Subject: Floor robot for heavy handling and spot welding

We build industrial robots and want a six-axis arm for car-body lines. It must carry 165 kg, with the load's centre up to 150 mm ahead of the tool face and 150 mm to the side, and reach 2,606 mm from its turning axis to the wrist centre. The wrist must also rise to 2.7 m above the floor, and come within 1.1 m of the turning axis at table height (0.7 m). No more than 15° of the full circle may be lost.

Lines run three shifts, with full load in every cycle but only a few seconds at a time at full stretch. The three lower axes need 100°/s, the wrist axes 150°/s. The arm must return to a taught point within 0.1 mm on the same path, hold its load when power fails, and restart after a weekend off without re-zeroing.

It stands on our existing floor plates: eight M20 anchors at (±178, ±218) and (±218, ±178) mm from the turning axis. Existing tools need 12 M10 on a 125 mm circle, registers 160 h7 and 100 H7, 10 mm dowels at 45°, and a clear 40 mm hole for their hoses. Our cabinet's leads end in 24B and 16B rectangular plugs. Two 12 mm air lines and 26 signal lines must reach the elbow.

Please keep it under 1,400 kg. With the arm upright, its rear must turn within 700 mm of the axis, because columns stand there. Sealing is IP54, and IP67 at the wrist.

We plan 300 a year at a direct cost of US$20,000, bought parts included. Tooling may not exceed US$200,000. Final assembly is two people with one hoist.

# The design

**What the load asks of each axis**

The payload weighs 165 × 9.81 = 1,619 N. My estimates for the moving pieces are 210 kg for the lower arm, 190 kg for the elbow with its drives, 90 kg for the forearm and 60 kg for the wrist.

| Axis | Worst static load | Drive, rated |
|---|---|---|
| 2 | about 6.5 kN m after balancing | 4.9 kN m |
| 3 | 1,619 × 1.77 = 2.9, plus about 1.7 = 4.6 kN m | 4.88 kN m |
| 4, 5 | 1,619 × 0.515 = 834, plus about 90 = 924 N m | 963, 970 N m |
| 6 | 1,619 × 0.15 = 243 N m | 508 N m |

Axis 1 carries no weight. Its 3.9 kN m accelerates the arm.

**1. Link lengths from the reach**

The shoulder stands 312 mm ahead of the turning axis and 670 mm up. The lower arm is 1,075 mm between axes. The wrist centre lies 1,230 mm ahead of the elbow axis and 230 mm above it, so 1,251 mm away. With the arm leaning 76° forward, the reach is 312 + 1,075 sin 76° + 1,251 = 2,606 mm.

**2. Springs hold up the arm**

At full stretch the payload and the arm load axis 2 with about 10.8 kN m. That is more than twice the rating of a reducer that fits the shoulder.

- A counterweight on the lower arm hangs under axis 2 when the arm is upright, so its radius stays below the shoulder's height of 0.67 m. To replace 5.4 kN m it would weigh at least 5,400 / (9.81 × 0.67) = 820 kg and take the robot to about 1,960 kg.
- A spring balancer weighs about 130 kg and fits behind the shoulder, within the 700 mm. Three nested coils, together 101 N/mm, pull on a pin 215 mm behind axis 2. With the arm right forward they give 25.4 kN × 0.212 m = 5.4 kN m.

The spring is weaker at half lean. At 45° the payload gives 4.1 kN m and the arm about 5, less 2.8 from the spring. With the arm leaning back about as far and the forearm reaching over it to the rear, slightly more is left: the 6.5 kN m in the table.

**3. The elbow drive rides on the elbow**

A parallel link would keep this motor at the shoulder. Between full reach and the close pick the elbow opens by about 127°, so the link would end 26° from dead centre at both ends. Its lever falls there to 44% and its force rises 2.3 times. I put motor and reducer on the axis instead. Their 86 kg add about 0.9 kN m to axis 2, which the balancer helps to carry.

**4. Two motor sizes, bought joints**

The cost aim favours repetition: three 35 N m motors below, three 8 N m motors above. Axes 2 and 3 share one reducer size with ratios 193 and 162. All six reducers are cycloidal units whose own bearings carry the joint, so the castings need only one large bearing seat, in the fork's left cheek.

The ratios come from torque and speed together. Axis 2 at 110°/s turns its motor at 110 × 193 / 6 = 3,540 rpm, below its 4,000. Axes 1, 4 and 6 add a spur pair, which moves the motor aside and leaves the middle hollow.

The brakes hold 72 and 10 N m. On axis 2 that is 72 × 193 = 13.9 kN m.

**5. Hoses and cables through the middle**

- The harness rises through a 70 mm tube in axis 1, runs in a conduit along the lower arm and ends in a box on the elbow. A free loop at the shoulder lets the arm lean back.
- Air and signal lines come out at a bracket on the elbow.
- Only the cables of motors 5 and 6 go on, through a 48 mm tube in axis 4.
- Those two motors lie across the forearm and drive through belts in its cheeks. Nested shafts from the elbow would fill that tube.
- A mitre pair and a spur pair beside the wrist's middle drive axis 6. This leaves a 44 mm way for the tool's hoses.

**6. A stop that gives way**

A fixed stop finger on the base would catch the turret's 46 mm peg at about 172.7° each way. It would lose 14.6° and leave almost nothing for overtravel. The finger therefore swings 20° to either side before it lies on a block, and the peg stops at about 178°. The working range is ±175°.

**7. Iron for the seats, aluminium for the forearm**

Base, turret, lower arm, elbow and wrist body are ductile iron: stiff, and good for threads and bearing seats. The forearm and its covers are A356, because their weight acts far from axis 2.

Aluminium is soft under screw heads. An M10 at 38 kN on the 106 mm² under a bare head presses with about 360 MPa, against about 270 allowed. Hardened washers of 20 and 18 mm bring this to 173 and 238 MPa.

Twelve M16 on a 180 mm circle join the lower arm to reducer 2. Friction carries 12 × 115 kN × 0.12 × 0.09 m = 14.9 kN m, against a drive peak of 12.25, but 13.9 when the brake stops the arm. Those 7% are less than the scatter of tightening, so the joint isn't shown to hold: its least preload must be worked out, and pins added if that falls short.

**8. Keeping grease in and water out**

Gear rooms are closed by lip seals or sealed bearings at turning faces, and by O-rings or a gasket at fixed ones. Bores in the castings that an O-ring enters have a 20° lead-in. Each room has a plug to fill it and an opening that vents it. The forearm's covers sit on rubber gaskets, its hatch on foam.

**Making it, 300 a year**

- Large housings: sand-cast, then milled and drilled in jigs. Sand tooling suits the tooling limit; permanent moulds for eleven different castings would not.
- Gears: turned, hobbed and case-hardened 16MnCr5. Flanks are left unground for cost.
- Tubes, flanges and bearing housings: turned C45. The extension flange is 7075.
- Plates and brackets: laser-cut, bent where needed. Gaskets and bungs are laser-cut from sheet.
- Springs: coiled and shot-peened.
- Bought: motors, reducers, bearings, seals, belts, pulleys, mitre gears, connectors.
- Backup board: two cells, each with its own diode, keep the encoders' turn counts. One can be changed while the other works.

**Assembly and service**

1. Build reducer 1 and its guard tube into the adapter ring, bolt this to the base, and add the centre gear and stop finger.
2. Lower the turret by its lifting pads; fit motor 1, reducer 2, motor 2 and the lower arm.
3. Pin in the balancer with the arm upright, where its springs push with only 3.8 kN.
4. Build the elbow on a bench, hoist it on, then add the forearm.
5. Build the wrist on a bench and set it into the fork. Press in its pivot with the bearing on it, using a sleeve that bears on the outer ring too, so that the balls carry nothing.
6. Fit motors 5 and 6. Push each belt on together with its two pulleys, then tension it at the motor plate's slots.
7. Thread the harness, grease, close the covers and fit the flanges.

The belts and motors 5 and 6 can be changed without opening a gear room. Motors 1 to 4 close theirs, so grease must be topped up after a change.

**Check against the brief**

| Target | Verdict |
|---|---|
| 165 kg at the stated offsets | static torque met on axis 6; not shown on axes 3 to 5, with only 4 to 6% in hand on estimated weights, which the model must confirm; missed on axis 2 at its rating, 6.5 against 4.9 kN m; the joints' tilting moments and three-shift life to be worked out and tested |
| Reach 2,606 mm | met |
| Wrist 2.7 m up | met: 670 + 1,075 + 1,251 = 2,996 mm |
| Within 1.1 m at table height | met: about 950 mm |
| Lost sector 15° | met with the present stop: 10°; to be checked again with the stronger one |
| 100 and 150°/s | motor speed allows 110 and 170°/s at the slowest axes; not shown under load: 6.5 kN m at 100°/s takes 13.2 kW from axis 2's 5.5 kW motor, and axes 3 to 5 at their worst loads also ask more than their motors' rated power, so the torque curves must be checked |
| 0.1 mm on the same path | in doubt: axis 1 alone has 0.18 mm of play; to be tested once that is cut |
| Hold without power | met by brake rating; tightest on axis 4: 10 × 140 = 1.4 kN m against 0.92 |
| Restart without re-zeroing | to be tested |
| Anchors, tool face, plugs, air and signal lines | met |
| 40 mm hole | met: 44 mm |
| 1,400 kg | not shown: 1,270 kg is an estimate, 9% below; to be summed from the model and weighed |
| Rear within 700 mm | met: about 600 mm |
| IP54, IP67 | not met as drawn: the forearm's 160 mm opening toward the wrist needs a cover, and the plates of motors 5 and 6 need seals; then to be tested |
| Cost, tooling | not costed; sand castings, shared drives and unground gears serve them, but both must be priced before release |
| Two people, one hoist | to be tested; lifting points and bench-built groups serve it |

Weak spots, all still open:

- **Axis 2** exceeds its reducer's rating at full stretch, and by more at half lean, forward or back, with the forearm stretched; when lifting there, it also exceeds the 5.8 kN m that its motor gives. This is about half its peak and suits holds of seconds, but life and motor heat must be worked out for the real cycle, then tested. If they fall short, the axis needs stronger springs or a larger reducer and motor.
- **Spur backlash** on axis 1 is 0.30 mm at the teeth: 0.30 / 120 / 35.6 × 2,606 = 0.18 mm at full reach. Approaching a point from the other side will show it, and the same path may too, as no weight holds the teeth to one flank. The pair needs closer teeth or an adjustable centre distance.
- **A run-away of axis 1** at full reach and speed would bend the finger and tear off the peg. The payload alone carries ½ × 165 × (2.27 × 3.1)² = 4.1 kJ. Software limits and brakes must prevent it. Should they fail, the stop may bend but must not let the arm past. It misses this: with the arm's own share the energy is about 8 kJ, and to take that up within 5° needs 8,000 / 0.087 = 92 kN m, or 350 kN at the peg, whose M24 stud tears at about 170 kN. Before release I must work out what force the main bearing and the anchors bear and how far the stop has to yield at that force. Finger, peg, blocks and their seats must then be sized to stop the whole loaded arm at full reach and speed, and tested so. The model doesn't have this change yet: it still shows the weaker finger, peg, blocks and seats.
- **Welding guns** also need cooling water, for which the arm has no built-in lines. The buyer must be asked whether hoses may run outside it.
- **Castings** have heavy bosses on thin walls, which need chills, and milled rims that must be deburred by hand before painting.

design.py (build123d, millimetres) builds the pieces and their assembly, and ends with product, the parts list, where each made piece names the folder of its shop programs. Part 1 of 5:

FILE: design.py
"""Six-axis floor robot, 165 kg at a reach of 2606.

Each link is drawn about its own joint, with x forward, y to the robot's left and z up; HOME turns the robot into the product's frame.
"""
import math
from functools import cache
from typing import NamedTuple

from build123d import *


X, Y, Z = Vector(1, 0, 0), Vector(0, 1, 0), Vector(0, 0, 1)
AXES = {"X": X, "Y": Y, "Z": Z}
UP = (Align.CENTER, Align.CENTER, Align.MIN)
CUT, KEEP = Mode.SUBTRACT, Mode.INTERSECT

# ISO metric threads: pitch, clearance hole, counterbore, and the ISO 4762 head with its key
PITCH = {3: 0.5, 4: 0.7, 5: 0.8, 6: 1, 8: 1.25, 10: 1.5, 12: 1.75, 16: 2, 20: 2.5}
CLEAR = {3: 3.4, 4: 4.5, 5: 5.5, 6: 6.6, 8: 9, 10: 11, 12: 13.5, 16: 17.5, 20: 22}
SINK = {5: 10, 6: 11, 8: 15, 10: 18, 12: 20, 16: 25}
HEAD = {3: (5.5, 2.5), 4: (7, 3), 5: (8.5, 4), 6: (10, 5), 8: (13, 6), 10: (16, 8), 12: (18, 10), 16: (24, 14)}
DRILL_POINT = 140
STOCK = 3  # machining stock on castings
EDGE = 0.5  # lead-in chamfer on turned pieces
PLAY, SEAT_PLAY, WIDE_PLAY = 0.04, 0.1, 0.2  # on the diameter of a pilot or a running seat, of a large register, and of a casting's spigot
GRIP, WHEEL_GRIP, LIGHT_GRIP = 0.04, 0.03, 0.01  # interference of a thin bearing's outer ring in aluminium and in a steel wheel, and of an inner ring
CUP_GRIP, BUSH_GRIP = 0.02, 0.08  # undersize of the bore for a drawn cup, N6, and for a slide bush
SQUEEZE, CORD, GROOVE = 0.2, 2, 3  # O-rings: share of the cord that is pressed away; cord and groove's width on a spigot
LEAD_IN, LEAD_ANGLE = 1.5, 20  # the cone at the mouth of a bore that an O-ring enters, ISO 3601-2


class Holes(NamedTuple):
    """Like holes, entered from the side that way points to. A counterbore (diameter, height) stands on each point."""
    way: Vector
    points: list
    d: float
    depth: float
    kind: str = "drill"
    through: bool = False
    sink: tuple = ()
    pitch: float = 0


class Seat(NamedTuple):
    """A round machined face at `at`, cleared to diameter d for high above it. Within inner there is no metal to cut.

    A bore that an O-ring enters has a lead-in; mouth is the coordinate, on the bore's axis, of the face where it starts.
    """
    way: Vector
    at: tuple
    d: float
    high: float
    inner: float = 0
    cored: bool = True
    fit: bool = False
    mouth: float | None = None

    @property
    def deep(self):
        return self.mouth * sum(self.way) - Vector(self.at).dot(self.way)


class Flat(NamedTuple):
    """An oblong machined face about `at`, cleared for high above it."""
    way: Vector
    at: tuple
    size: tuple
    high: float = 2 * STOCK
    corner: float = 10
    cored: bool = False


class Turned(NamedTuple):
    """A turned body along z. Each step is (diameter, from, to), or (diameter, from, to, diameter at to) on a cone."""
    outside: list
    inside: list = []


class Groove(NamedTuple):
    """For an O-ring round a spigot of diameter d."""
    d: float
    start: float

    @property
    def bottom(self):
        return round(self.d + PLAY - 2 * CORD * (1 - SQUEEZE), 1)


def frame(at, way, toward=None):
    return Plane(at, x_dir=toward or (Y if abs(way.X) > 0.9 else X - way * way.X), z_dir=way)


def place(at, way, toward=None, turn=0):
    return frame(at, way, toward).location * Rot(0, 0, turn)


def polar(r, angle):
    return r * math.cos(math.radians(angle)), r * math.sin(math.radians(angle))


def spaced(count, first=None):
    return [360 / count * k + (180 / count if first is None else first) for k in range(count)]


def circle(at, axis, d, angles):
    """Points on a bolt circle about an axis."""
    u, v = {"X": (Y, Z), "Y": (X, Z), "Z": (X, Y)}[axis]
    return [Vector(at) + u * polar(d / 2, a)[0] + v * polar(d / 2, a)[1] for a in angles]


def tapped(way, points, m, depth, through=False, pitch=0, sink=()):
    return Holes(way, [Vector(p) for p in points], m, depth, "tap", through, sink, pitch or PITCH[m])


def cleared(way, points, m, depth, sunk=0):
    return Holes(way, [Vector(p) for p in points], CLEAR[m], depth, "drill", True, (SINK[m], sunk) if sunk else ())


def reamed(way, points, d, depth, through=False):
    return Holes(way, [Vector(p) for p in points], d, depth, "ream", through)


# ---------------------------------------------------------------- axes
SHOULDER_X, SHOULDER_Z = 312, 670
ARM = 1075
RISE = 230
FOREARM = 1230
FLANGE_X, TOOL_X = 225, 343
PAYLOAD = 165

HOME = Rot(0, 0, 180)
ARM_AT = HOME * Pos(SHOULDER_X, 0, SHOULDER_Z)
ELBOW_AT = ARM_AT * Pos(0, 0, ARM)
WRIST_AT = ELBOW_AT * Pos(FOREARM, 0, RISE)


# ---------------------------------------------------------------- bought drives
class Motor(NamedTuple):
    """AC servo motor: flange face at z = 0, shaft toward -z, sockets toward +x."""
    name: str
    side: float
    corner: float
    length: float
    cap: tuple  # diameter, length
    flange: float
    pilot: float
    pcd: float
    screw: int
    shaft: tuple  # diameter, shoulder, end
    key: tuple  # width, height over the shaft
    end_screw: int
    socket: tuple  # place along the frame, width, height
    stator: tuple  # outside, bore
    ribs: int
    cord: float  # of the O-ring round its pilot
    kg: float


MOTOR_WITH = "with 24 V brake, shaft seal, PTC thermal protector and 23-bit encoder"  # the brakes hold 72 and 10 N m
MOTOR_L = Motor(f"AC servo motor 180 frame, 400 V 5.5 kW, 35 N m, top speed 4000 rpm, {MOTOR_WITH}", 180, 38, 222, (95, 58), 20, 114.3, 200, 12, (35, 16, 79), (10, 3), 12, (165, 54, 45), (160, 116), 9, 2, 29)
MOTOR_M = MOTOR_L._replace(name=MOTOR_L.name + ", smooth housing", ribs=0)
MOTOR_S = Motor(f"AC servo motor 100 frame, 400 V 2.5 kW, 8 N m, top speed 5000 rpm, {MOTOR_WITH}", 100, 14, 200, (88, 35), 10, 95, 115, 6, (19, 8, 40), (6, 2.5), 6, (125, 38, 28), (82, 52), 2, 1.5, 8)
PILOT_HIGH = 4


def pilot_groove(motor, way, at):
    """The step in a motor's seat that takes its O-ring."""
    return Seat(way, Vector(at) - way * motor.cord * (1 - SQUEEZE), round(motor.pilot + 2.7 * motor.cord, 1), motor.cord, motor.pilot - 2 * STOCK, cored=False)


class Reducer(NamedTuple):
    """RV-type cycloidal reducer: the carrier's face at z = 0, the input toward +z."""
    torque: float  # N m, rated
    ratio: float
    length: float
    body: float
    flange: tuple  # diameter, from, to
    case_screws: tuple  # circle, count, thread
    carrier: float
    out_screws: tuple  # circle, count, thread
    feed: tuple  # the input's outside, bore, from, to
    feed_screws: tuple  # circle, count, thread; none on a keyed input
    race: float
    face_ring: float  # middle of the O-ring in the carrier's face
    kg: float

    @property
    def name(self):
        return "hollow " * bool(self.feed_screws) + f"cycloidal reducer, {self.torque} N m, {self.ratio}:1, with main bearings"


RV1 = Reducer(3900, 35.6, 124, 330, (384, 72, 96), (358, 24, 12), 280, (226, 12, 16), (140, 90, 6, 130), (120, 6, 6), 22, 175, 72)
RV2 = Reducer(4900, 193, 128, 276, (325, 45, 70), (300, 16, 12), 232, (180, 12, 16), (60, 35, 30, 150), (), 24, 110, 57)
RV3 = RV2._replace(ratio=162, feed=(*RV2.feed[:3], 132))
RV4 = Reducer(1180, 28, 96, 212, (250, 22, 40), (232, 12, 8), 176, (132, 12, 10), (96, 66, 6, 102), (82, 6, 5), 16, 103, 21)
RV5 = Reducer(1225, 141, 74, 182, (221, 14, 29), (202, 12, 8), 152, (104, 12, 10), (40, 16, 17, 72), (), 12, 72, 14)
RV6 = Reducer(600, 19, 58, 182, (222, 3, 50), (206, 12, 6), 156, (130, 8, 8), (84, 56, 4, 62), (70, 6, 5), 10, 103, 12)
PILOT = 4  # depth of the recess that centres a carrier
REDUCER_CORD = 2.5

# Spur stages: module, pinion, wheel
GEARS_1, GEARS_4, GEARS_6 = (2.5, 24, 96), (2, 20, 100), (1.5, 18, 70)
BACKLASH = 0.06  # of the module, off each gear's tooth; the flanks are hobbed and hardened but not ground


def centres(gears):
    return gears[0] * (gears[1] + gears[2]) / 2


def tips(module, teeth):
    return module * (teeth + 2)


def case_points(rv, at, axis, angles=None):
    return circle(at, axis, rv.case_screws[0], angles or spaced(rv.case_screws[1]))


def out_points(rv, at, axis):
    return circle(at, axis, rv.out_screws[0], spaced(rv.out_screws[1]))


def feed_points(rv, z):
    return circle((0, 0, z), "Z", rv.feed_screws[0], spaced(rv.feed_screws[1]))


def motor_points(motor, at, axis):
    return circle(at, axis, motor.pcd, spaced(4))


# Oval pads for the user's brackets: (middle of the face, its normal, its long way times its scale)
PAD, PAD_SCREWS = (90, 44), 56


def pad_holes(pads):
    return [tapped(way, [Vector(at) + along * s * PAD_SCREWS / 2 for s in (-1, 1)], 8 if along.length == 1 else 6, 10) for at, way, along in pads]


# Grease plugs, DIN 908 M12x1.5; they go in with thread sealant
def plug_hole(way, at, depth):
    return tapped(way, [at], 12, depth, True, 1.5)


BUFFER = (30, 20, 8, 20)  # rubber buffers: diameter, height, thread, stud

# Conduit clamps, DIN 3015: length, width, height, screw spacing, bore
CONDUIT, TRUNK, HOSE = 42, 22, 12
CLAMP = (71, 30, 58, 52, CONDUIT)


def clamp_points(at, across):
    return [Vector(at) + across * s * CLAMP[3] / 2 for s in (-1, 1)]


# What passes the hollow axes: diameter and place of each line. A slit rubber bung grips them at one end
LINES_1 = {"trunk": (TRUNK, 0, -17), "air 1": (HOSE, -25, 4), "air 2": (HOSE, -23, -11), "power 1": (12, -14, 19), "encoder 1": (7, -1, 26), "power 2": (12, 20, 10), "encoder 2": (7, 10, 24)}
LINES_4 = {"power 5": (9, -9, -8), "encoder 5": (6, 9, 9), "power 6": (9, 9, -8), "encoder 6": (6, -9, 9)}
BUNG, BUNG_SLIT, BUNG_OVER = 12, 0.6, 1.6  # thickness, slits, oversize on the diameter

# ---------------------------------------------------------------- base
BASE_TOP, BASE_R, BASE_FOOT_R, BASE_BAND, BASE_WALL = 200, 228, 241, 168, 26
SOLE_R, SOLE = 252, 16
FOOT = [(190, -82), (292, -82, 25), (358, -20, 30), (358, 20, 30), (292, 82, 25), (190, 82)]  # along and across its diagonal
FOOT_HIGH, FOOT_RIB_AT, RIB = 35, 74, 14
FOOT_RIB = [(205, 26), (288, 26), (216, BASE_BAND - 2), (205, BASE_BAND - 2)]
ANCHOR, JACK, DOWEL = (178, 218), 228, 200
CORNERS = [(1, 1), (-1, 1), (-1, -1), (1, -1)]
BOX_REAR, BOX_HALF, BOX_TOP, BOX_SHOULDER, BOX_WALL = -392, 250, 207, 166, 14
BOX_PLAN = [(BOX_REAR - STOCK, BOX_HALF), (-326, BOX_HALF), (-281, 218), (-246, 128), (-190, 116)]
BOX_ROOF = [(BOX_REAR - STOCK, BOX_HALF), (-366, BOX_HALF), (-320, 200), (-286, 112), (-190, 84)]
BOX_MOUTH = [(Y0, Y1, 22, 184) for Y0, Y1 in ((-226, 38), (66, 226))]
BOX_PASS = (170, 110, 90)  # the way from the box into the base: width, height, middle
BASE_PADS = [((-358, s * 196, BOX_TOP + 5), Z, X * 0.6) for s in (-1, 1)]
RING_SPIGOT, RING_PCD = 400, 425
FINGER_X, FINGER_Z, FINGER_HUB, FINGER_LONG, FINGER_THICK, FINGER_TIP, FINGER_SWING = -340, 230, 48, 108, 22, 12, 20
FINGER_TAPER = math.degrees(math.asin((FINGER_HUB - FINGER_TIP) / (2 * FINGER_LONG - FINGER_TIP)))
FINGER_STOP = (38, 22, 30)  # along the finger's flank, thickness, length
FINGER_ISLAND = [(-368, 56, 8), (-296, 84, 10), (-284, 58, 4), (-290, 30, 4)]
FINGER_BOLT = (16, 12, 40, 18)  # shoulder, thread, and their lengths
PIVOT_FLOOR = FINGER_Z + FINGER_THICK + 0.3 - FINGER_BOLT[2]  # the shoulder stands in the base, so that the thread isn't bent
EARTH_OUTSIDE, EARTH_INSIDE = (-160, -250, FOOT_HIGH - 2), (-350, 10, 36)
LOCK_WASHER, LUG = {6: (6.4, 11, 0.7), 8: (8.4, 15, 0.8)}, (12, 1, 6.5, 22)  # the lug: ring, thickness, barrel, length
PLATE, PLATE_Z = 4, (4, 204)
PLATE_FOAM, PLATE_SPACER = 2.5, (6.4, 12, 1.6)  # the rear plates' gasket, and the washers that set its squeeze
CONNECTOR_PLATE_Y, BATTERY_PLATE_Y = (-BOX_HALF, 51), (53, BOX_HALF)


def plate_points(span, x):
    return [(x, y, z) for y in (span[0] + 9, span[1] - 9) for z in (PLATE_Z[0] + 9, PLATE_Z[1] - 10)]


ANCHOR_HOLES = Holes(Z, [Vector(i * a, j * b, FOOT_HIGH - 2) for i, j in CORNERS for a, b in (ANCHOR, ANCHOR[::-1])], CLEAR[20], FOOT_HIGH - 2, "drill", True, (42, 4))
BASE_CUTS = [
    Flat(-Z, (-65, 0, 0), (700, 570)),
    Seat(Z, (0, 0, BASE_TOP), 2 * BASE_R + 4, 12, RING_SPIGOT - 2 * STOCK, cored=False),
    Seat(Z, (0, 0, BASE_TOP - 45), RING_SPIGOT, 50, RING_SPIGOT, fit=True),
    Seat(Z, (FINGER_X, 0, FINGER_Z), 60, 2 * STOCK, cored=False),
    Seat(Z, (FINGER_X, 0, PIVOT_FLOOR), FINGER_BOLT[0] + PLAY, FINGER_Z - PIVOT_FLOOR + 1, cored=False, fit=True),
    Flat(-X, (BOX_REAR, 0, BOX_TOP / 2), (2 * BOX_HALF + 30, BOX_TOP + 40)),
    tapped(Z, circle((0, 0, BASE_TOP), "Z", RING_PCD, spaced(16)), 12, 26),
    ANCHOR_HOLES,
    tapped(Z, [(i * JACK, j * JACK, FOOT_HIGH - 2) for i, j in CORNERS], 20, FOOT_HIGH - 2, True, sink=(42, 4)),
    reamed(-Z, [(s * DOWEL, s * DOWEL, 0) for s in (-1, 1)], 12, FOOT_HIGH, True),
    tapped(Z, [(FINGER_X, 0, PIVOT_FLOOR)], FINGER_BOLT[1], 22),
    tapped(Z, [EARTH_OUTSIDE], 8, 16, sink=(20, 4)),
    tapped(-X, [EARTH_INSIDE], 6, 13),
    tapped(-X, plate_points(CONNECTOR_PLATE_Y, BOX_REAR) + plate_points(BATTERY_PLATE_Y, BOX_REAR), 6, 13),
    *pad_holes(BASE_PADS),
]


class Socket(NamedTuple):
    """A connector on the rear plate; each size is across and up."""
    at: tuple
    flange: tuple
    holes: tuple
    cutout: tuple
    corner: float


POWER_SOCKET = Socket((-120, 103), (43.4, 140), (32, 130), (35, 112), 4)  # bulkhead housing 24B
ENCODER_SOCKET = Socket((-45, 103), (43.4, 113), (32, 103), (35, 86), 4)  # bulkhead housing 16B
USER_SOCKET = Socket((-188, 152), (51, 51), (39.7, 39.7), (43, 43), 21)  # MIL-DTL-5015, shell 28
AIR_PORTS = [(-188, 103), (-188, 64)]
AIR_HOLE = 20
SOCKETS = [POWER_SOCKET, ENCODER_SOCKET, USER_SOCKET]
SOCKET_TAPS = tapped(Z, [(s.at[0] + i * s.holes[0] / 2, s.at[1] + j * s.holes[1] / 2, PLATE) for s in SOCKETS for i, j in CORNERS], 4, PLATE, True)
BOARD, BOARD_AT, BOARD_HOLES, STANDOFF = (100, 80, 1.6), (146, 103), (88, 68), 10  # encoder backup board

# ---------------------------------------------------------------- axis 1
RV1_Z, WEB_Z, RING_TOP, RING_R, RING_LEDGE = 196, 174, 282, 226, 240
RING_SECTION = [(34, BASE_TOP - STOCK), (35, WEB_Z - STOCK), (RING_SPIGOT / 2 + 1, WEB_Z - STOCK), (RING_SPIGOT / 2 + STOCK, BASE_TOP - STOCK), (RING_R + 1, BASE_TOP - STOCK), (RING_R, RING_LEDGE),
                (202, RING_LEDGE), (200.5, RING_TOP), (195, RING_TOP), (193, RING_LEDGE - 10, 6), (178, RING_LEDGE - 20, 6), (176, RV1_Z + PILOT + STOCK, 3), (35, RV1_Z + PILOT + STOCK)]
RING_LUG = (26, 16, 266)  # width at the foot and at the top, height at the rim
TUBE_1 = Turned([(120, -8, 0), (80 + LIGHT_GRIP, 0, 230)], [(70, -8, 230)])  # guard tube
TUBE_1_GROOVE = Groove(TUBE_1.outside[1][0], 9)
TUBE_1_HOLES = cleared(-Z, circle((0, 0, -8), "Z", 102, spaced(4)), 6, 8)
RING_BOLTS = cleared(Z, circle((0, 0, RING_LEDGE - 2), "Z", RING_PCD, spaced(16)), 12, RING_LEDGE - 2 - BASE_TOP, 4)
CARRIER_1_BOLTS = cleared(-Z, out_points(RV1, (0, 0, WEB_Z), "Z"), 16, RV1_Z - WEB_Z)
RING_PLUG = plug_hole(-Z, (-RV1.feed[0] / 2, 0, WEB_Z), RV1_Z - WEB_Z)  # drains axis 1, and is reached through the rear box
RING_CUTS = [
    Seat(-Z, (0, 0, WEB_Z), RING_SPIGOT + 20, 2 * STOCK, 60, cored=False),
    Seat(-Z, (0, 0, BASE_TOP), 2 * RING_R + 20, BASE_TOP - WEB_Z + STOCK, RING_SPIGOT - WIDE_PLAY, cored=False, fit="boss"),
    Seat(Z, (0, 0, RV1_Z + PILOT), 344, 2 * STOCK, 60, cored=False),
    Seat(Z, (0, 0, RV1_Z), RV1.carrier + SEAT_PLAY, PILOT + 1, 60, cored=False, fit=True),
    Seat(-Z, (0, 0, RV1_Z + PILOT + STOCK + 1), TUBE_1_GROOVE.d + PLAY, 32, 66, cored=False, fit=True, mouth=WEB_Z),
    RING_BOLTS, CARRIER_1_BOLTS, RING_PLUG,
    tapped(-Z, [p + Z * (WEB_Z + 8) for p in TUBE_1_HOLES.points], 6, 14),
]
WHEEL_1_Z = RV1_Z + RV1.feed[3]
WHEEL_1 = Turned([(152, -3, 12), (tips(GEARS_1[0], GEARS_1[2]), 12, 37)], [(RV1.feed[0] + PLAY, -3, 0), (90, 0, 27), (100 - WHEEL_GRIP, 27, 37)])
WHEEL_1_HOLES = cleared(Z, feed_points(RV1, 37), 6, 37)
PINION_1 = Turned([(50, 0, 34), (tips(GEARS_1[0], GEARS_1[1]), 34, 68)], [(MOTOR_L.shaft[0], 0, 68)])

# ---------------------------------------------------------------- turret
TURRET_Z, TURRET_FLOOR, DECK, TURRET_WALL = 292, 342, 385, 25
TURRET_ROWS = [  # z, rear, front, widest at x, half width
    (285, -230, 222, 0, 214), (350, -247, 308, 0, 248), (415, -258, 374, 0, 265), (480, -265, 426, 0, 275), (545, -268, 464, 4, 276),
    (610, -262, 488, 20, 260), (675, -235, 496, 55, 230), (740, -160, 482, 130, 178), (805, 0, 442, 225, 106), (870, 180, 384, 290, 22)]
SHOULDER = (SHOULDER_X, SHOULDER_Z)
SHOULDER_R, SPINE = 175, (-8, 14)  # the spine is the wall between the motor's bowl and the balancer
BOWL_RIM = [(-300, 396), (-165, 425), (-80, 465), (0, 527), (52, 581), (112, 665), (150, 740), (180, 810)]
BOWL_WALL = [(116, 330), (132, 330), (132, 655), (197, 780), (116, 780)]
GEAR_ROOM_1, DOME = (256, 373), 290
MOTOR_1_AT, MOTOR_2_Y, MOTOR_2_RECESS = (0, centres(GEARS_1), 420), 86, 260
RV2_Y = -80
TURRET_FACE = RV2_Y + RV2.flange[2]
TRUNNION, BALANCER_Y, BRACKET_IN, BRACKET_OUT, TRUNNION_BOSS = (-312, 627), -187, 159, 205, 134
SPINE_SIDE = [(-225, 330), (-252, 430, 60), (-300, 515, 150), (-366, 592), (-290, 686), (-190, 640, 250), (170, 640), (300, 640), (372, 470), (255, 330)]
SPINE_WINDOWS = [[(-120, 380, 12), (95, 380, 12), (70, 540, 60), (-95, 540, 60)], [(160, 365, 15), (265, 365, 15), (315, 455, 15), (160, 480, 15)]]
CRADLE_SIDE = [(-228, 298), (-257, 390, 150), (-266, 445, 100), (-302, 512, 200), (-366, 590), (-272, 680), (0, 478, 300), (112, 298)]
CRADLE_END = [(-5, 298), (-5, 700), (-388, 700), (-388, 400, 170), (-230, 298)]
CRADLE_ROOM = [(0, TURRET_FLOOR), (0, 710), (-362, 710), (-362, 416, 150), (-246, TURRET_FLOOR)]
CRADLE_WALL = (-222, 400)  # its rear wall: inner face, top
CRADLE_WINDOW = [(-215, 392, 20), (-95, 392, 20), (-95, 468, 20), (-232, 468, 20)]
LIFT_X, LIFT_Z, LIFT_Y, LIFT_PAD = 110, 338, (272, -396), (30, 56)
LIFT_ROOT = (208, -200)  # the lifting pads end inside the turret's wall
TURRET_PADS = [((-259, -120, 352), -X, Y)]
TURRET_CLAMP = (-45, -396, 440)
TURRET_STOPS = (209, (-63, 179), -64)  # the front and rear buffers that the arm's lugs meet: radius, angles, y
STOP_POST = [(182, 0), (226, 0), (220, 100, 16), (182, 100, 16)]  # out from axis 2, and back from the buffer's seat
STOP_ROOT = (25, 24)  # each post's root joins the ring round the reducer: how far it reaches in, and its end in y
PEG_X, TUBE_SEAL_Z, COLLAR_TOP = 262, 386, 402
PIN, PIN_SCREWS = 40, (88, 8, 8)  # balancer pins: diameter; circle, count and thread of their screws
TRUNNION_FACES = [(s * Y, (TRUNNION[0], BALANCER_Y + s * BRACKET_OUT, TRUNNION[1])) for s in (1, -1)]
TURRET_BOLTS = cleared(Z, case_points(RV1, (0, 0, TURRET_FLOOR - 4), "Z", [a for a in spaced(24, 0) if a in (60, 120, 135, 150, 165) or a > 180]), 12, TURRET_FLOOR - 4 - TURRET_Z, 8)
PEG_TAP = tapped(-Z, [(PEG_X, 0, TURRET_Z)], 24, 30, pitch=2)  # for the stop peg's stud
TURRET_PLUGS = [*[plug_hole(Z, (s * 62, -72, DECK + 6), 22) for s in (-1, 1)], plug_hole(Z, (SHOULDER_X, 26, SHOULDER_Z + SHOULDER_R + 4), 36)]
GREASE_WAY = (18, 40)  # a cored channel from a plug past the reducer's case: diameter, length
TURRET_CUTS = [
    Flat(-Z, (20, 0, TURRET_Z), (560, 500)),
    Seat(-Z, (0, 0, TURRET_Z + 32), RV1.body + SEAT_PLAY, 40, GEAR_ROOM_1[0] - 10, fit=True, mouth=TURRET_Z),
    Seat(-Z, (0, 0, TUBE_SEAL_Z), 100, 14, 76, cored=False, fit=True),
    Seat(Z, MOTOR_1_AT, 150, 2 * STOCK, 76, cored=False),
    Seat(Z, Vector(MOTOR_1_AT) - Z * (PILOT_HIGH + 1), MOTOR_L.pilot + PLAY, PILOT_HIGH + 2, 76, cored=False, fit=True),
    pilot_groove(MOTOR_L, Z, MOTOR_1_AT),
    Seat(-Y, (SHOULDER_X, TURRET_FACE, SHOULDER_Z), 2 * SHOULDER_R - 6, 2 * STOCK, RV2.body - 2 * STOCK, cored=False),
    Seat(-Y, (SHOULDER_X, RV2_Y + RV2.length + 6, SHOULDER_Z), RV2.body + SEAT_PLAY, 70, 100, fit=True, mouth=TURRET_FACE),
    Seat(Y, (SHOULDER_X, MOTOR_2_Y, SHOULDER_Z), 226, 2 * STOCK, 100, cored=False),
    Seat(Y, (SHOULDER_X, MOTOR_2_Y - 40, SHOULDER_Z), MOTOR_L.pilot + PLAY, 46, MOTOR_L.pilot, fit=True),
    pilot_groove(MOTOR_L, Y, (SHOULDER_X, MOTOR_2_Y, SHOULDER_Z)),
    *[Seat(way, at, TRUNNION_BOSS + 6, 2 * STOCK, cored=False) for way, at in TRUNNION_FACES],
    *[Seat(way, Vector(at) - way * (BRACKET_OUT - BRACKET_IN + 1), PIN + PLAY, 50, cored=False, fit=True) for way, at in TRUNNION_FACES],
    TURRET_BOLTS,
    tapped(Z, motor_points(MOTOR_L, MOTOR_1_AT, "Z"), 12, 24, sink=(28, 2 * STOCK)),
    PEG_TAP,
    tapped(-Y, case_points(RV2, (SHOULDER_X, TURRET_FACE, SHOULDER_Z), "Y"), 12, 24),
    tapped(Y, motor_points(MOTOR_L, (SHOULDER_X, MOTOR_2_Y, SHOULDER_Z), "Y"), 12, 20),
    *[tapped(way, circle(at, "Y", PIN_SCREWS[0], spaced(PIN_SCREWS[1])), PIN_SCREWS[2], 16) for way, at in TRUNNION_FACES],
    *[tapped(s * Y, [(i * LIFT_X, y, LIFT_Z + k * 14) for i in (-1, 1) for k in (-1, 1)], 12, 18) for s, y in zip((1, -1), LIFT_Y)],
    tapped(-Y, clamp_points(TURRET_CLAMP, Z), 6, 15),
    *pad_holes(TURRET_PADS), *TURRET_PLUGS,
]
PEG = Turned([(46, -72, 0), (21, 0, 5), (PEG_TAP.d, 5, 26)])

# ---------------------------------------------------------------- balancer, along its own z from the trunnions
CRANK = 215
BALANCER_LONG = math.hypot(SHOULDER_X - CRANK - TRUNNION[0], SHOULDER_Z - TRUNNION[1])
BALANCER_WAY = Vector(SHOULDER_X - CRANK - TRUNNION[0], 0, SHOULDER_Z - TRUNNION[1]).normalized()
BALANCER_AT = HOME * place((TRUNNION[0], BALANCER_Y, TRUNNION[1]), BALANCER_WAY, Y)
SHELL_R, SHELL_WALL, SHELL_LIP, SHELL_Z, SHELL_PCD = 146, 16, 123, (-168, 235), 269
SHELL_BOSS, SPIGOT = (92, BRACKET_IN - 3), 2 * (SHELL_LIP + STOCK)
NEEDLES = (40, 47, 20)  # HK4020-2RS, greased and sealed on both sides
SHELL_CLAMPS = Holes(Z, [Vector(i * 150, j * 32, 36) for i, j in CORNERS], 6, 72, "drill", True)  # the shell is clamped through them
SHELL_CUTS = [
    SHELL_CLAMPS,
    *[Seat(way, (0, 0, z), 2 * SHELL_R + 10, 2 * STOCK, 2 * SHELL_LIP - 10, cored=False) for way, z in zip((-Z, Z), SHELL_Z)],
    *[Seat(way, Vector(0, 0, z) - way * 6, SPIGOT, 10, 2 * SHELL_LIP - 4, cored=False, fit=True) for way, z in zip((-Z, Z), SHELL_Z)],
    *[Seat(s * X, (s * SHELL_BOSS[1], 0, 0), SHELL_BOSS[0] + 6, 2 * STOCK, cored=False) for s in (-1, 1)],
    *[Seat(s * X, (s * (SHELL_BOSS[1] - NEEDLES[2] - 3), 0, 0), NEEDLES[1] - CUP_GRIP, 25, cored=False, fit=True) for s in (-1, 1)],
    *[tapped(way, circle((0, 0, z), "Z", SHELL_PCD, spaced(8)), 10, 22) for way, z in zip((-Z, Z), SHELL_Z)],
]
SPIGOT_HIGH, HEAD_LONG, HEAD_FLOOR, END_LONG, ROD, BUSH = 5, 100, 78, 24, 40, (44, 40)
BUSH_BOSS, END_FLOOR = HEAD_LONG - BUSH[1] - STOCK, 10
HEAD_SECTION = [(0, BUSH_BOSS), (32, BUSH_BOSS), (36, HEAD_FLOOR, 4), (121, HEAD_FLOOR, 2), (122.5, -SPIGOT_HIGH - STOCK), (SHELL_LIP + 5, -SPIGOT_HIGH - STOCK), (SHELL_LIP + 6, -STOCK),
                (SHELL_R + 3, -STOCK), (SHELL_R + 2.5, 22), (SHELL_R + 1, 24), (SHELL_R, HEAD_LONG - 14), (SHELL_R - 8, HEAD_LONG - 6), (48, HEAD_LONG - 6, 4), (45, HEAD_LONG + STOCK), (0, HEAD_LONG + STOCK)]
HEAD_BOLTS = cleared(Z, circle((0, 0, 62), "Z", SHELL_PCD, spaced(8)), 10, 62, 36)
HEAD_CUTS = [
    Seat(-Z, (0, 0, -SPIGOT_HIGH), 2 * SHELL_LIP + 24, 2 * STOCK, 236, cored=False),
    Seat(-Z, (0, 0, 0), 2 * SHELL_R + 20, 10, SPIGOT - WIDE_PLAY, cored=False, fit="boss"),
    Seat(Z, (0, 0, HEAD_LONG), 98, 2 * STOCK, cored=False),
    Seat(Z, (0, 0, BUSH_BOSS - 1), BUSH[0] - BUSH_GRIP, 50, cored=False, fit=True),
    HEAD_BOLTS,
]
END_SECTION = [(77, END_FLOOR), (121, END_FLOOR, 2), (122.5, -SPIGOT_HIGH - STOCK), (SHELL_LIP + 5, -SPIGOT_HIGH - STOCK), (SHELL_LIP + 6, -STOCK), (SHELL_R, -STOCK), (SHELL_R - 1, END_LONG - 11), (SHELL_R - 8, END_LONG - 3), (100, END_LONG - 3, 2), (98, END_LONG + STOCK), (78, END_LONG + STOCK)]
END_BOLTS = cleared(Z, circle((0, 0, 10), "Z", SHELL_PCD, spaced(8)), 10, 10, 14)
LID_D, LID_POINTS = 190, circle((0, 0, END_LONG), "Z", 174, spaced(4, 0))
END_CUTS = [
    Seat(-Z, (0, 0, -SPIGOT_HIGH), 2 * SHELL_LIP + 24, 2 * STOCK, 236, cored=False),
    Seat(-Z, (0, 0, 0), 2 * SHELL_R + 20, 10, SPIGOT - WIDE_PLAY, cored=False, fit="boss"),
    Seat(Z, (0, 0, END_LONG), 206, 2 * STOCK, 150, cored=False),
    END_BOLTS, tapped(Z, LID_POINTS, 6, 12),
]
# Inside of the balancer
ROD_THREAD, PLATE_AT = (24, 2), SHELL_Z[0] - END_FLOOR + 3  # with the eye pin out, the plate rests on the end cap
SPRING_PLATE = Turned([(238, 0, 16), (104, 16, 48)], [(60, 0, 14), (26 + PLAY, 14, 48)])
NUT_AT, SPRING_FROM = PLATE_AT + SPRING_PLATE.inside[0][2], PLATE_AT + SPRING_PLATE.outside[0][2]
SPRING_LONG = SHELL_Z[1] + HEAD_FLOOR - SPRING_FROM
# The middle one is wound left-handed, so that the coils can't mesh; each is drawn as a plain tube
SPRINGS = {"outer": (24, 236, 6.25, 490), "middle": (18, 180, 9.25, 535), "inner": (14, 136, 12.5, 535)}
EYE, EYE_WIDE, EYE_NECK = 80, 50, (50, 70)
ROD_END = round(BALANCER_LONG - EYE_NECK[1], 1)
ROD_UNDER = 0.1  # the rod is ground undersize: its chrome adds to it, and the bush closes as it is pressed in
ROD_STEPS = Turned([(ROD_THREAD[0], NUT_AT - 26, NUT_AT - 4), (20, NUT_AT - 4, NUT_AT + 2), (26, NUT_AT + 2, NUT_AT + 34), (ROD - ROD_UNDER, NUT_AT + 34, ROD_END), (20, ROD_END, ROD_END + 5), (ROD_THREAD[0], ROD_END + 5, ROD_END + 30)])
PIN_HEAD = (108, 8)
TRUNNION_PIN = Turned([(PIN, -(BRACKET_OUT - SHELL_BOSS[1] + NEEDLES[2] + 2), 0), (PIN_HEAD[0], 0, PIN_HEAD[1]), (56, PIN_HEAD[1], PIN_HEAD[1] + 4)])
PIN_HOLES = cleared(Z, circle((0, 0, PIN_HEAD[1]), "Z", PIN_SCREWS[0], spaced(PIN_SCREWS[1])), PIN_SCREWS[2], PIN_HEAD[1])

# ---------------------------------------------------------------- lower arm, about axis 2
ARM_ROWS = [  # z, rear, front, inner y, outer y, width of the outer chamfers
    (-20, -228, 166, -84, -288, 14), (40, -222, 198, -80, -298, 16), (110, -166, 221, -76, -312, 18), (180, -114, 233, -78, -326, 18), (280, -76, 244, -93, -342, 20), (380, -68, 243, -105, -352, 24),
    (480, -69, 228, -113, -358, 36), (580, -78, 207, -119, -360, 44), (680, -100, 186, -122, -359, 46), (780, -132, 168, -124, -354, 40), (880, -164, 161, -127, -338, 28),
    (980, -179, 163, -134, -310, 18), (1075, -178, 172, -137, -280, 14), (1170, -176, 176, -137, -252, 12), (1260, -176, 176, -137, -224, 10)]
ARM_WALL, ARM_PARTING, ARM_DRAFT, ARM_CHAMFER = 17, -200, 2, (24, 44)
HUB_R, HUB_Y, HUB_PLATE, HUB_RECESS = 170, (-52, -165), -116, 272
HOOD = [(-300, -220), (-300, -62), (-160, -14), (-104, 40, 90), (50, 50, 200), (170, 34, 40), (230, 110), (300, 110), (300, -220)]
LUG_R, LUG_Y, EYE_SLOT = 58, (-108, -268), (BALANCER_Y - 27, BALANCER_Y + 27)
SLOT_SIDE = [(-320, -90), (-CRANK + 50, -90), (-CRANK + 50, 40), (-CRANK + 35, 130), (-320, 130)]
TOP_R, TOP_SKIRT, RV3_Y, TOP_PLATE = 168, (-90, 304), -120, -154
TOP_POCKET = ((0, ARM, 134), (18, ARM - 128, 76))
ARM_PADS = [((58, -330, 160), -Y, X), ((26, -360, 805), -Y, X), ((18, -118, 820), Y, X)]
ARM_CLAMPS = [(0, HUB_PLATE - 44, -10), (14, TOP_PLATE - 26, ARM - 128)]
HUB_LUGS, HUB_LUG = (28, 100), [(160, -44), (218, -16, 6), (218, 16, 6), (160, 44)]  # the hub's two lugs, which meet the turret's buffers: angles, outline
TOP_LUG = (218, -56, -138, -102)  # the stop lug of axis 3: radius, from and to angle, y
EYE_PIN_FACE = (-CRANK, LUG_Y[1] + STOCK, 0)
EYE_PIN = Turned([(PIN, -145, 0), (PIN_HEAD[0], 0, PIN_HEAD[1]), (56, PIN_HEAD[1], PIN_HEAD[1] + 4)])
ARM_BOLTS_2 = cleared(-Y, out_points(RV2, (0, HUB_PLATE + 2, 0), "Y"), 16, RV2_Y - HUB_PLATE - 2, 6)
ARM_BOLTS_3 = cleared(-Y, out_points(RV3, (0, TOP_PLATE + 2, ARM), "Y"), 16, RV3_Y - TOP_PLATE - 2, 6)
ARM_ACCESS = Holes(-Y, [Vector(p.X, -300, p.Z) for p in ARM_BOLTS_2.points if p.Z > 40], SINK[16], 32, "drill", True, (32, 16))  # closed by plugs
ARM_PLUGS, GREASE_POCKET = [plug_hole(-Y, (-36, y, z + 18), 34) for y, z in ((HUB_PLATE, 0), (TOP_PLATE, ARM))], 96  # grease outlets of axes 2 and 3
ARM_CUTS = [
    Seat(Y, (0, HUB_Y[0] - STOCK, 0), 450, 2 * STOCK, 280, cored=False),
    Seat(Y, (0, RV2_Y + PILOT - 1, 0), 280, 2 * STOCK, 60, cored=False),
    Seat(Y, (0, RV2_Y, 0), RV2.carrier + SEAT_PLAY, PILOT, cored=False, fit=True),
    Seat(Y, (0, RV3_Y + PILOT - 1, ARM), TOP_SKIRT[1] - 6, 2 * STOCK, 60, cored=False),
    Seat(Y, (0, RV3_Y, ARM), RV3.carrier + SEAT_PLAY, PILOT, cored=False, fit=True),
    Seat(-Y, EYE_PIN_FACE, PIN_HEAD[0] + 16, 40, cored=False),
    Seat(-Y, (-CRANK, EYE_SLOT[0] + 1, 0), PIN + PLAY, 60, cored=False, fit=True),
    Seat(Y, (-CRANK, EYE_SLOT[1] - 1, 0), PIN + PLAY, 90, cored=False, fit=True),
    ARM_BOLTS_2, ARM_BOLTS_3, ARM_ACCESS,
    tapped(-Y, circle(EYE_PIN_FACE, "Y", PIN_SCREWS[0], spaced(PIN_SCREWS[1])), PIN_SCREWS[2], 16),
    *[tapped(-Y, clamp_points(at, X), 6, 15) for at in ARM_CLAMPS],
    *pad_holes(ARM_PADS), *ARM_PLUGS,
]

# ---------------------------------------------------------------- elbow, about axis 3
DRUM_R, DRUM_Y, MOTOR_3_Y, ELBOW_WALL = 175, (-75, 76), 28, 16
RV3_SEAT, RV3_FLOOR = RV3_Y + RV3.flange[2], RV3_Y + RV3.length + 4
BARREL_R, BARREL_X, BARREL_ROOM = 139, (236, 585), (244, 256, 520)
NECK_ROWS = [  # x, bottom, top, right, left, fullness
    (-130, -60, 95, -66, 70, 5), (-60, -110, 188, -70, 84, 5), (15, -125, 222, -72, 98, 5), (90, -115, 244, -77, 113, 4.5), (165, -52, 260, -88, 126, 4),
    (240, 24, 272, -106, 133, 3.4), (315, 64, 300, -126, 135, 2.8), (390, 86, 330, -134, 134, 2.3), (465, 101, 345, -126, 126, 2)]
MOTOR_3_POCKET = ((0, 0, 153), (175, 108, 52))
VALLEY = 122
MOTOR_4_AT = (BARREL_X[0], -0.6 * centres(GEARS_4), RISE + 0.8 * centres(GEARS_4))
PEDESTAL, BULGE = (106, 54), (68, 130)
RV4_X = BARREL_X[1] + 5
RV4_SEAT = RV4_X - RV4.flange[2]
ELBOW_PADS = [*[((x, 0, RISE + BARREL_R + 12), Z, Y) for x in (340, 420)], *[((x, -BARREL_R - 8, RISE), -Y, Z) for x in (272, 350)], *[((-DRUM_R - 6, 0, z), -X, Y) for z in (-40, 40)]]
ELBOW_STOPS = (203, (22, 119), -108)  # lugs of the buffers: radius, angles, y
JUNCTION_AT, JUNCTION = (-48, -76, 226), (70, 84, 58)
SIDE_PLATE_Y, SIDE_POSTS = 175, [(305, 190), (218, 190), (214, 236), (350, 262)]
STRAP_AT, STRAP_POSTS = (282, 62, RISE + BARREL_R + 5), (-20, 20)
EYE_BOLT_AT = (352, 100, RISE + 112)
PORT_AT, PORT, PORT_THICK, PORT_SCREWS = frame((424, 146, RISE + 16), Y), ((0, 0, 48), (62, 0, 34)), 16, [(-28, 0), (78, 0)]
PORT_MOUTH = ((22, 0), 56)  # into the gear room of axis 4
PORT_BOLTS = cleared(Z, [(*p, PORT_THICK - 7) for p in PORT_SCREWS], 6, PORT_THICK - 7, 7)
TUBE_4_PCD = 74
TUBE_4 = Turned([(86, -8, 0), (60 + LIGHT_GRIP, 0, 42), (55, 42, 366)], [(48, -8, 366)])  # guard tube
TUBE_4_GROOVE = Groove(TUBE_4.outside[1][0], 8)
TUBE_4_HOLES = cleared(-Z, circle((0, 0, -8), "Z", TUBE_4_PCD, spaced(6)), 6, 8)
ELBOW_PLUGS = [plug_hole(Z, (470, 0, RISE + BARREL_R + 4), 22), plug_hole(-Z, (0, -16, -DRUM_R - 4), 36)]
TUBE_4_SEATS = [Seat(-X, (BARREL_X[0], 0, RISE), 88, 2 * STOCK, cored=False), Seat(-X, (BARREL_ROOM[1] + 1, 0, RISE), TUBE_4_GROOVE.d + PLAY, 25, cored=False, fit=True, mouth=BARREL_X[0])]
# These holes go through; their screws go in with sealant
TUBE_4_TAPS = tapped(-X, circle((BARREL_X[0], 0, RISE), "X", TUBE_4_PCD, spaced(6, 0)), 6, BARREL_ROOM[1] - BARREL_X[0], True)
MOTOR_3_TAPS = tapped(Y, motor_points(MOTOR_M, (0, MOTOR_3_Y, 0), "Y"), 12, MOTOR_3_Y - RV3_FLOOR, True)
PEDESTAL_BORES = Holes(-X, motor_points(MOTOR_S, MOTOR_4_AT, "X")[1::2], 5, PEDESTAL[1], "drill", True)
ELBOW_CUTS = [
    Seat(-Y, (0, DRUM_Y[0], 0), 2 * DRUM_R - 6, 60, RV3.flange[0] - 2 * STOCK),
    Seat(-Y, (0, RV3_SEAT, 0), RV3.flange[0] + 4, 30, RV3.body - 2 * STOCK),
    Seat(-Y, (0, RV3_FLOOR, 0), RV3.body + SEAT_PLAY, 70, 100, fit=True, mouth=RV3_SEAT),
    Seat(Y, (0, MOTOR_3_Y, 0), 240, 2 * STOCK, 100, cored=False),
    Seat(Y, (0, MOTOR_3_Y - 24, 0), MOTOR_L.pilot + PLAY, 30, MOTOR_L.pilot, fit=True),
    pilot_groove(MOTOR_M, Y, (0, MOTOR_3_Y, 0)),
    Flat(Y, PORT_AT.from_local_coords((24, 0)), (160, 110)),
    Seat(X, (BARREL_X[1], 0, RISE), 2 * BARREL_R + 10, 2 * STOCK, 244, cored=False),
    Seat(X, (RV4_SEAT, 0, RISE), RV4.flange[0] + 6, 40, RV4.body - 2 * STOCK),
    Seat(X, (BARREL_ROOM[2] - 4, 0, RISE), RV4.body + SEAT_PLAY, 40, RV4.body, fit=True, mouth=RV4_SEAT),
    *TUBE_4_SEATS, TUBE_4_TAPS, MOTOR_3_TAPS, PEDESTAL_BORES,
    Flat(-X, MOTOR_4_AT, (PEDESTAL[0] + 8, PEDESTAL[0] + 8)),
    Seat(-X, Vector(MOTOR_4_AT) + X * (PILOT_HIGH + 1), MOTOR_S.pilot + PLAY, PILOT_HIGH + 2, 48, cored=False, fit=True),
    pilot_groove(MOTOR_S, -X, MOTOR_4_AT),
    tapped(-Y, case_points(RV3, (0, RV3_SEAT, 0), "Y"), 12, 24),
    tapped(X, case_points(RV4, (RV4_SEAT, 0, RISE), "X"), 8, 18),
    tapped(-X, motor_points(MOTOR_S, MOTOR_4_AT, "X"), 6, 12),
    tapped(Y, [PORT_AT.from_local_coords(p) for p in PORT_SCREWS], 6, 10),
    tapped(Y, [(x, SIDE_PLATE_Y, z) for x, z in SIDE_POSTS], 8, 16, sink=(30, 2 * STOCK)),
    tapped(Z, [Vector(STRAP_AT) + X * x for x in STRAP_POSTS], 8, 16),
    tapped(Z, [EYE_BOLT_AT], 12, 22),
    tapped(Z, [Vector(JUNCTION_AT) + X * x for x in (-26, 26)], 6, 15),
    *pad_holes(ELBOW_PADS), *ELBOW_PLUGS,
]
# The gears of axis 4
WHEEL_4_X = BARREL_X[0] + 50
WHEEL_4 = Turned([(112, -3, 4), (tips(GEARS_4[0], GEARS_4[2]), 4, 22)], [(100 + PLAY, -3, 0), (66, 0, 12), (78 - WHEEL_GRIP, 12, 22)])
WHEEL_4_HOLES = cleared(Z, circle((0, 0, 22), "Z", 88, spaced(6, 0)), 5, 22)
PINION_4 = Turned([(32, 0, 15), (tips(GEARS_4[0], GEARS_4[1]), 15, 38)], [(MOTOR_S.shaft[0], 0, 38)])
DRIVE_TUBE_LONG = RV4_X - RV4.feed[3] - WHEEL_4_X
DRIVE_TUBE = Turned([(104, -3, 8), (72, 8, DRIVE_TUBE_LONG - 14), (100, DRIVE_TUBE_LONG - 14, DRIVE_TUBE_LONG)], [(RV4.feed[0] + PLAY, -3, 0), (64, 0, DRIVE_TUBE_LONG)])
DRIVE_TUBE_BOLTS = cleared(-Z, feed_points(RV4, 0), 5, 8)
DRIVE_TUBE_HOLES = [DRIVE_TUBE_BOLTS, Holes(Z, feed_points(RV4, DRIVE_TUBE_LONG), 9.5, 14, "drill", True), tapped(Z, [p + Z * (DRIVE_TUBE_LONG - 22) for p in WHEEL_4_HOLES.points], 5, 14, True)]

# Brackets for the user's hoses and plugs on the elbow's left side
SHEET, BEND = 3, 3
SIDE_PLATE = [(170, 135, 6), (250, 135, 10), (274, 168, 10), (374, 196, 6), (374, 286, 6), (200, 286, 6), (200, 362, 6), (170, 362)]
SIDE_FLANGE = (46, 258, 362)  # reach, from, to
SIDE_HOLES = [(333, 235), (333, 212)]
HOSE_PORTS = [(SIDE_PLATE_Y + 28, z) for z in (276, 310, 344)]
STRAP_WIDE, STRAP_FROM, STRAP_TOP, STRAP_SLOPE, STRAP_DROP, STRAP_SCREW_Z, STRAP_SLOT, STRAP_SLOT_AT = 82, 46, 38, 30, 250, 266, (60, 9), 44
STRAP_RAMP = (SIDE_PLATE_Y + SHEET - STRAP_FROM - STRAP_TOP - BEND) / math.cos(math.radians(STRAP_SLOPE))
STRAP_LEG = STRAP_AT[2] - STRAP_DROP - BEND - STRAP_RAMP * math.sin(math.radians(STRAP_SLOPE))
CLINCH_POINTS, CLINCH = [(STRAP_AT[0] + x, STRAP_SCREW_Z) for x in STRAP_POSTS], (8.75, 2.2, 11.1, 4.1)  # M6 clinch nuts: shank and body, each across and long

# ---------------------------------------------------------------- forearm, about the wrist centre
ROOT_X, ROOT_R = BARREL_X[1] + 2 - FOREARM, 137.5
SIDE, CROWN, CHEEK, CHEEK_FLOOR = 162, 7, 128, 138
COVER = ((-467, 0, 128), (0, 0, 108))  # the two round ends of a cheek
FLARE_ROWS = [(ROOT_X - STOCK, ROOT_R + 0.5, ROOT_R), (-634, 139, ROOT_R), (-620, 149, 138), (-603, 167, 140), (-560, 208, 152), (-500, 256, 170), (-430, 300, 196), (-380, 330, 215)]  # x, half width, half height
FOREARM_ROOM = [(-614, 112, 112, 100), (-540, 126, 123, 50), (-90, 126, 100, 30)]  # x, half width, half height, corner
THROAT, THROAT_HOLE, THROAT_WALL = (-232, -55), 160, 12
RIM = 15
COVER_ROWS = [(-STOCK, -0.2), (8, 0.6), (17, 4), (24, 12), (29, 24), (32.5, 38), (35, 53), (36.7, 68), (37.6, 84), (38, 100)]  # height over the joint, inset
COVER_ROOM = [(-STOCK - 1, RIM - 1), (6, RIM - 0.4), (15, RIM + 1.5), (21.5, 22), (25.5, 32), (28.3, 44), (30.3, 57), (31.8, 71), (32.7, 85), (33, 100)]
GASKET, GASKET_SEATED = 1, 0.8
HATCH_FOAM, HATCH_POST = 4, (12, 2.7)  # the hatch is screwed down on four posts, which set the foam's squeeze
TAPER = math.degrees(math.asin((COVER[0][2] - COVER[1][2]) / (COVER[1][0] - COVER[0][0])))

def rim_points(inset):
    """The cover's screws, as (x, z)."""
    (rear, _, big), (front, _, small) = COVER
    flank = [(x, (small - inset - x * math.sin(math.radians(TAPER))) / math.cos(math.radians(TAPER))) for x in (-422, -295, -167, -38)]
    ends = [(rear + polar(big - inset, 145)[0], polar(big - inset, 145)[1]), polar(small - inset, 38)]
    return [(x, s * z) for x, z in flank + ends for s in (-1, 1)]


COVER_SCREWS = rim_points(8)
COVER_BOLTS = cleared(Z, [(x, y, 9) for x, y in COVER_SCREWS], 5, 9, 4)
COVER_NOTCH, COVER_BOSS = 12, 21
COVER_CUTS = [Flat(-Z, (-243, 0, 0), (740, 290)), COVER_BOLTS]
HATCH_WAY = Vector(math.sin(math.radians(TAPER)), 0, math.cos(math.radians(TAPER)))
HATCH_AT = Vector(-397, 0, (COVER[1][2] + CROWN + 0.5 + 397 * HATCH_WAY.X) / HATCH_WAY.Z)
HATCH = [(-116, -100, 95), (116, -100, 14), (116, 100, 14), (-116, 100, 95)]
HATCH_MOUTH = [(-90, -74, 70), (96, -74, 14), (96, 74, 14), (-90, 74, 70)]
HATCH_SCREWS = [(x, s * y) for x, y in ((-64, 78), (104, 87)) for s in (-1, 1)]
FOREARM_PADS = [((-259, 0, 131), Z, Y)]
# Motors 5 and 6 and their belts
PULLEY_TEETH, BELT_PITCH, BELT_WIDE, BELT_BACK, BELT_LAND = 40, 5, 25, 1.17, 0.57  # HTD 5M
BELT_TEETH, MOTOR_DROP = {5: 215, 6: 170}, -35
BELT_SPAN = {n: (teeth - PULLEY_TEETH) * BELT_PITCH / 2 for n, teeth in BELT_TEETH.items()}
SIDES = {5: -1, 6: 1}
WRIST_MOTOR_AT = {n: Vector(-math.sqrt(span ** 2 - MOTOR_DROP ** 2), SIDES[n] * CHEEK_FLOOR, MOTOR_DROP) for n, span in BELT_SPAN.items()}
MOTOR_WINDOW, MOTOR_PLATE, MOTOR_PLATE_THICK = (108, 138, 14), (156, 142, 14), 6  # width, height, rise of the middle
MOTOR_PLATE_SCREWS, BELT_SLOT = [(s * 66, z) for s in (-1, 1) for z in (-46, 70)], 6
RV5_Y, TRUNNION_Y, CARTRIDGE_D, CARTRIDGE_PCD, CARRIER_BOSS = -120, 112, 52, 70, 118
THIN_BEARING, WRIST_SEAL = (100, 125, 13), (100, 120, 12)
CARRIER_4_BOLTS = cleared(X, out_points(RV4, (FOREARM_ROOM[0][0], 0, 0), "X"), 10, FOREARM_ROOM[0][0] - (RV4_X - FOREARM))
CARRIER_5_BOLTS = cleared(-Y, out_points(RV5, (0, -CHEEK_FLOOR, 0), "Y"), 10, CHEEK_FLOOR + RV5_Y)
CARRIER_WASHERS = {4: (10.5, 20, 2), 5: (10.5, 18, 1.6)}  # ISO 7089 and ISO 7092: they spread the carrier screws' load on the aluminium
FOREARM_PLUG = tapped(Z, [(-626, 0, ROOT_R + 4)], 12, 18, pitch=1.5)  # a lifting thread, kept plugged
CARRIER_4_SEAT = Seat(X, (FOREARM_ROOM[0][0], 0, 0), 156, 2 * STOCK, cored=False)  # under the washers inside the root
CARRIER_5_SEAT = Seat(Y, (0, RV5_Y, 0), CARRIER_BOSS + 1.5, 2 * STOCK, cored=False)
ROOT_HOLE, CLAMP_POCKET = 86, (22, 6)  # the pockets take the heads of the screws that clamp the work
FOREARM_CUTS = [
    Seat(-X, (ROOT_X, 0, 0), 2 * ROOT_R + 10, 2 * STOCK, 80, cored=False),
    Seat(-X, (RV4_X - FOREARM, 0, 0), RV4.carrier + SEAT_PLAY, PILOT, 80, cored=False, fit=True),
    Seat(-X, (RV4_X - FOREARM + 10, 0, 0), 90, 11, 80, cored=False, fit=True),
    Seat(-X, (FOREARM_ROOM[0][0] + 1, 0, 0), ROOT_HOLE, 22, ROOT_HOLE - 2 * STOCK, cored=False),
    *[Flat(s * Y, (-245, s * SIDE, 0), (760, 300)) for s in (-1, 1)],
    *[Seat(s * Y, (0, s * CHEEK_FLOOR, 0), 160, 2 * STOCK, cored=False) for s in (-1, 1)],
    *[Flat(SIDES[n] * Y, at + Z * MOTOR_PLATE[2], (MOTOR_PLATE[0] + 14, MOTOR_PLATE[1] + 8)) for n, at in WRIST_MOTOR_AT.items()],
    Seat(-Y, (0, RV5_Y + STOCK + 1, 0), CARTRIDGE_D + PLAY, 25, cored=False, fit=True, mouth=-CHEEK_FLOOR),
    Seat(Y, (0, CHEEK_FLOOR - THIN_BEARING[2], 0), THIN_BEARING[1] - GRIP, 20, 110, fit=True),
    Seat(Y, (0, TRUNNION_Y, 0), WRIST_SEAL[1], 14, 110, fit=True),
    CARRIER_4_SEAT, CARRIER_5_SEAT,
    CARRIER_4_BOLTS, CARRIER_5_BOLTS,
    *[tapped(s * Y, [(x, s * SIDE, z) for x, z in COVER_SCREWS], 5, 12) for s in (-1, 1)],
    *[tapped(SIDES[n] * Y, [at + Vector(x, 0, z) for x, z in MOTOR_PLATE_SCREWS], 6, 14, True) for n, at in WRIST_MOTOR_AT.items()],
    tapped(-Y, circle((0, -CHEEK_FLOOR, 0), "Y", CARTRIDGE_PCD, spaced(4)), 6, 11),
    tapped(HATCH_WAY, [frame(HATCH_AT, HATCH_WAY).from_local_coords((*p, HATCH_POST[1])) for p in HATCH_SCREWS], 5, 12),
    *pad_holes(FOREARM_PADS), FOREARM_PLUG,
]

# ---------------------------------------------------------------- wrist, about the wrist centre
RV6_X = 201
WRIST_FACE, WRIST_R, WRIST_BACK, GEAR_FLOOR = RV6_X - RV6.flange[2], 115, 104, 116
RIGHT_DRUM = (226, RV5_Y + RV5.flange[2], -33)  # diameter, from, to
LEFT_DRUM, BEVEL_ROOM, MOUTH = (128, 28), (84, 36, 95), 60
RIGHT_ARM = [(10, -78, -34, 104, 12), (60, -78, -34, 92, 14), (90, -76, -32, 83, 16), (114, -74, -26, 84, 18)]  # x, from and to y, half height, corner
LEFT_ARM = [(4, 30, 98, 60, 18), (50, 30, 98, 54, 22), (85, 29, 98, 50, 24), (114, 27, 98, 54, 26)]
BEVEL_Y, BEVEL = centres(GEARS_6), (2.5, 20, 11, 46, 19, 16)  # mitre gears: module, teeth, face, back and front from the apex, bore
BEARING = (20, 42, 12)  # 6004, sealed on both sides: it keeps the grease from the belts
JOURNAL = BEARING[0] + LIGHT_GRIP
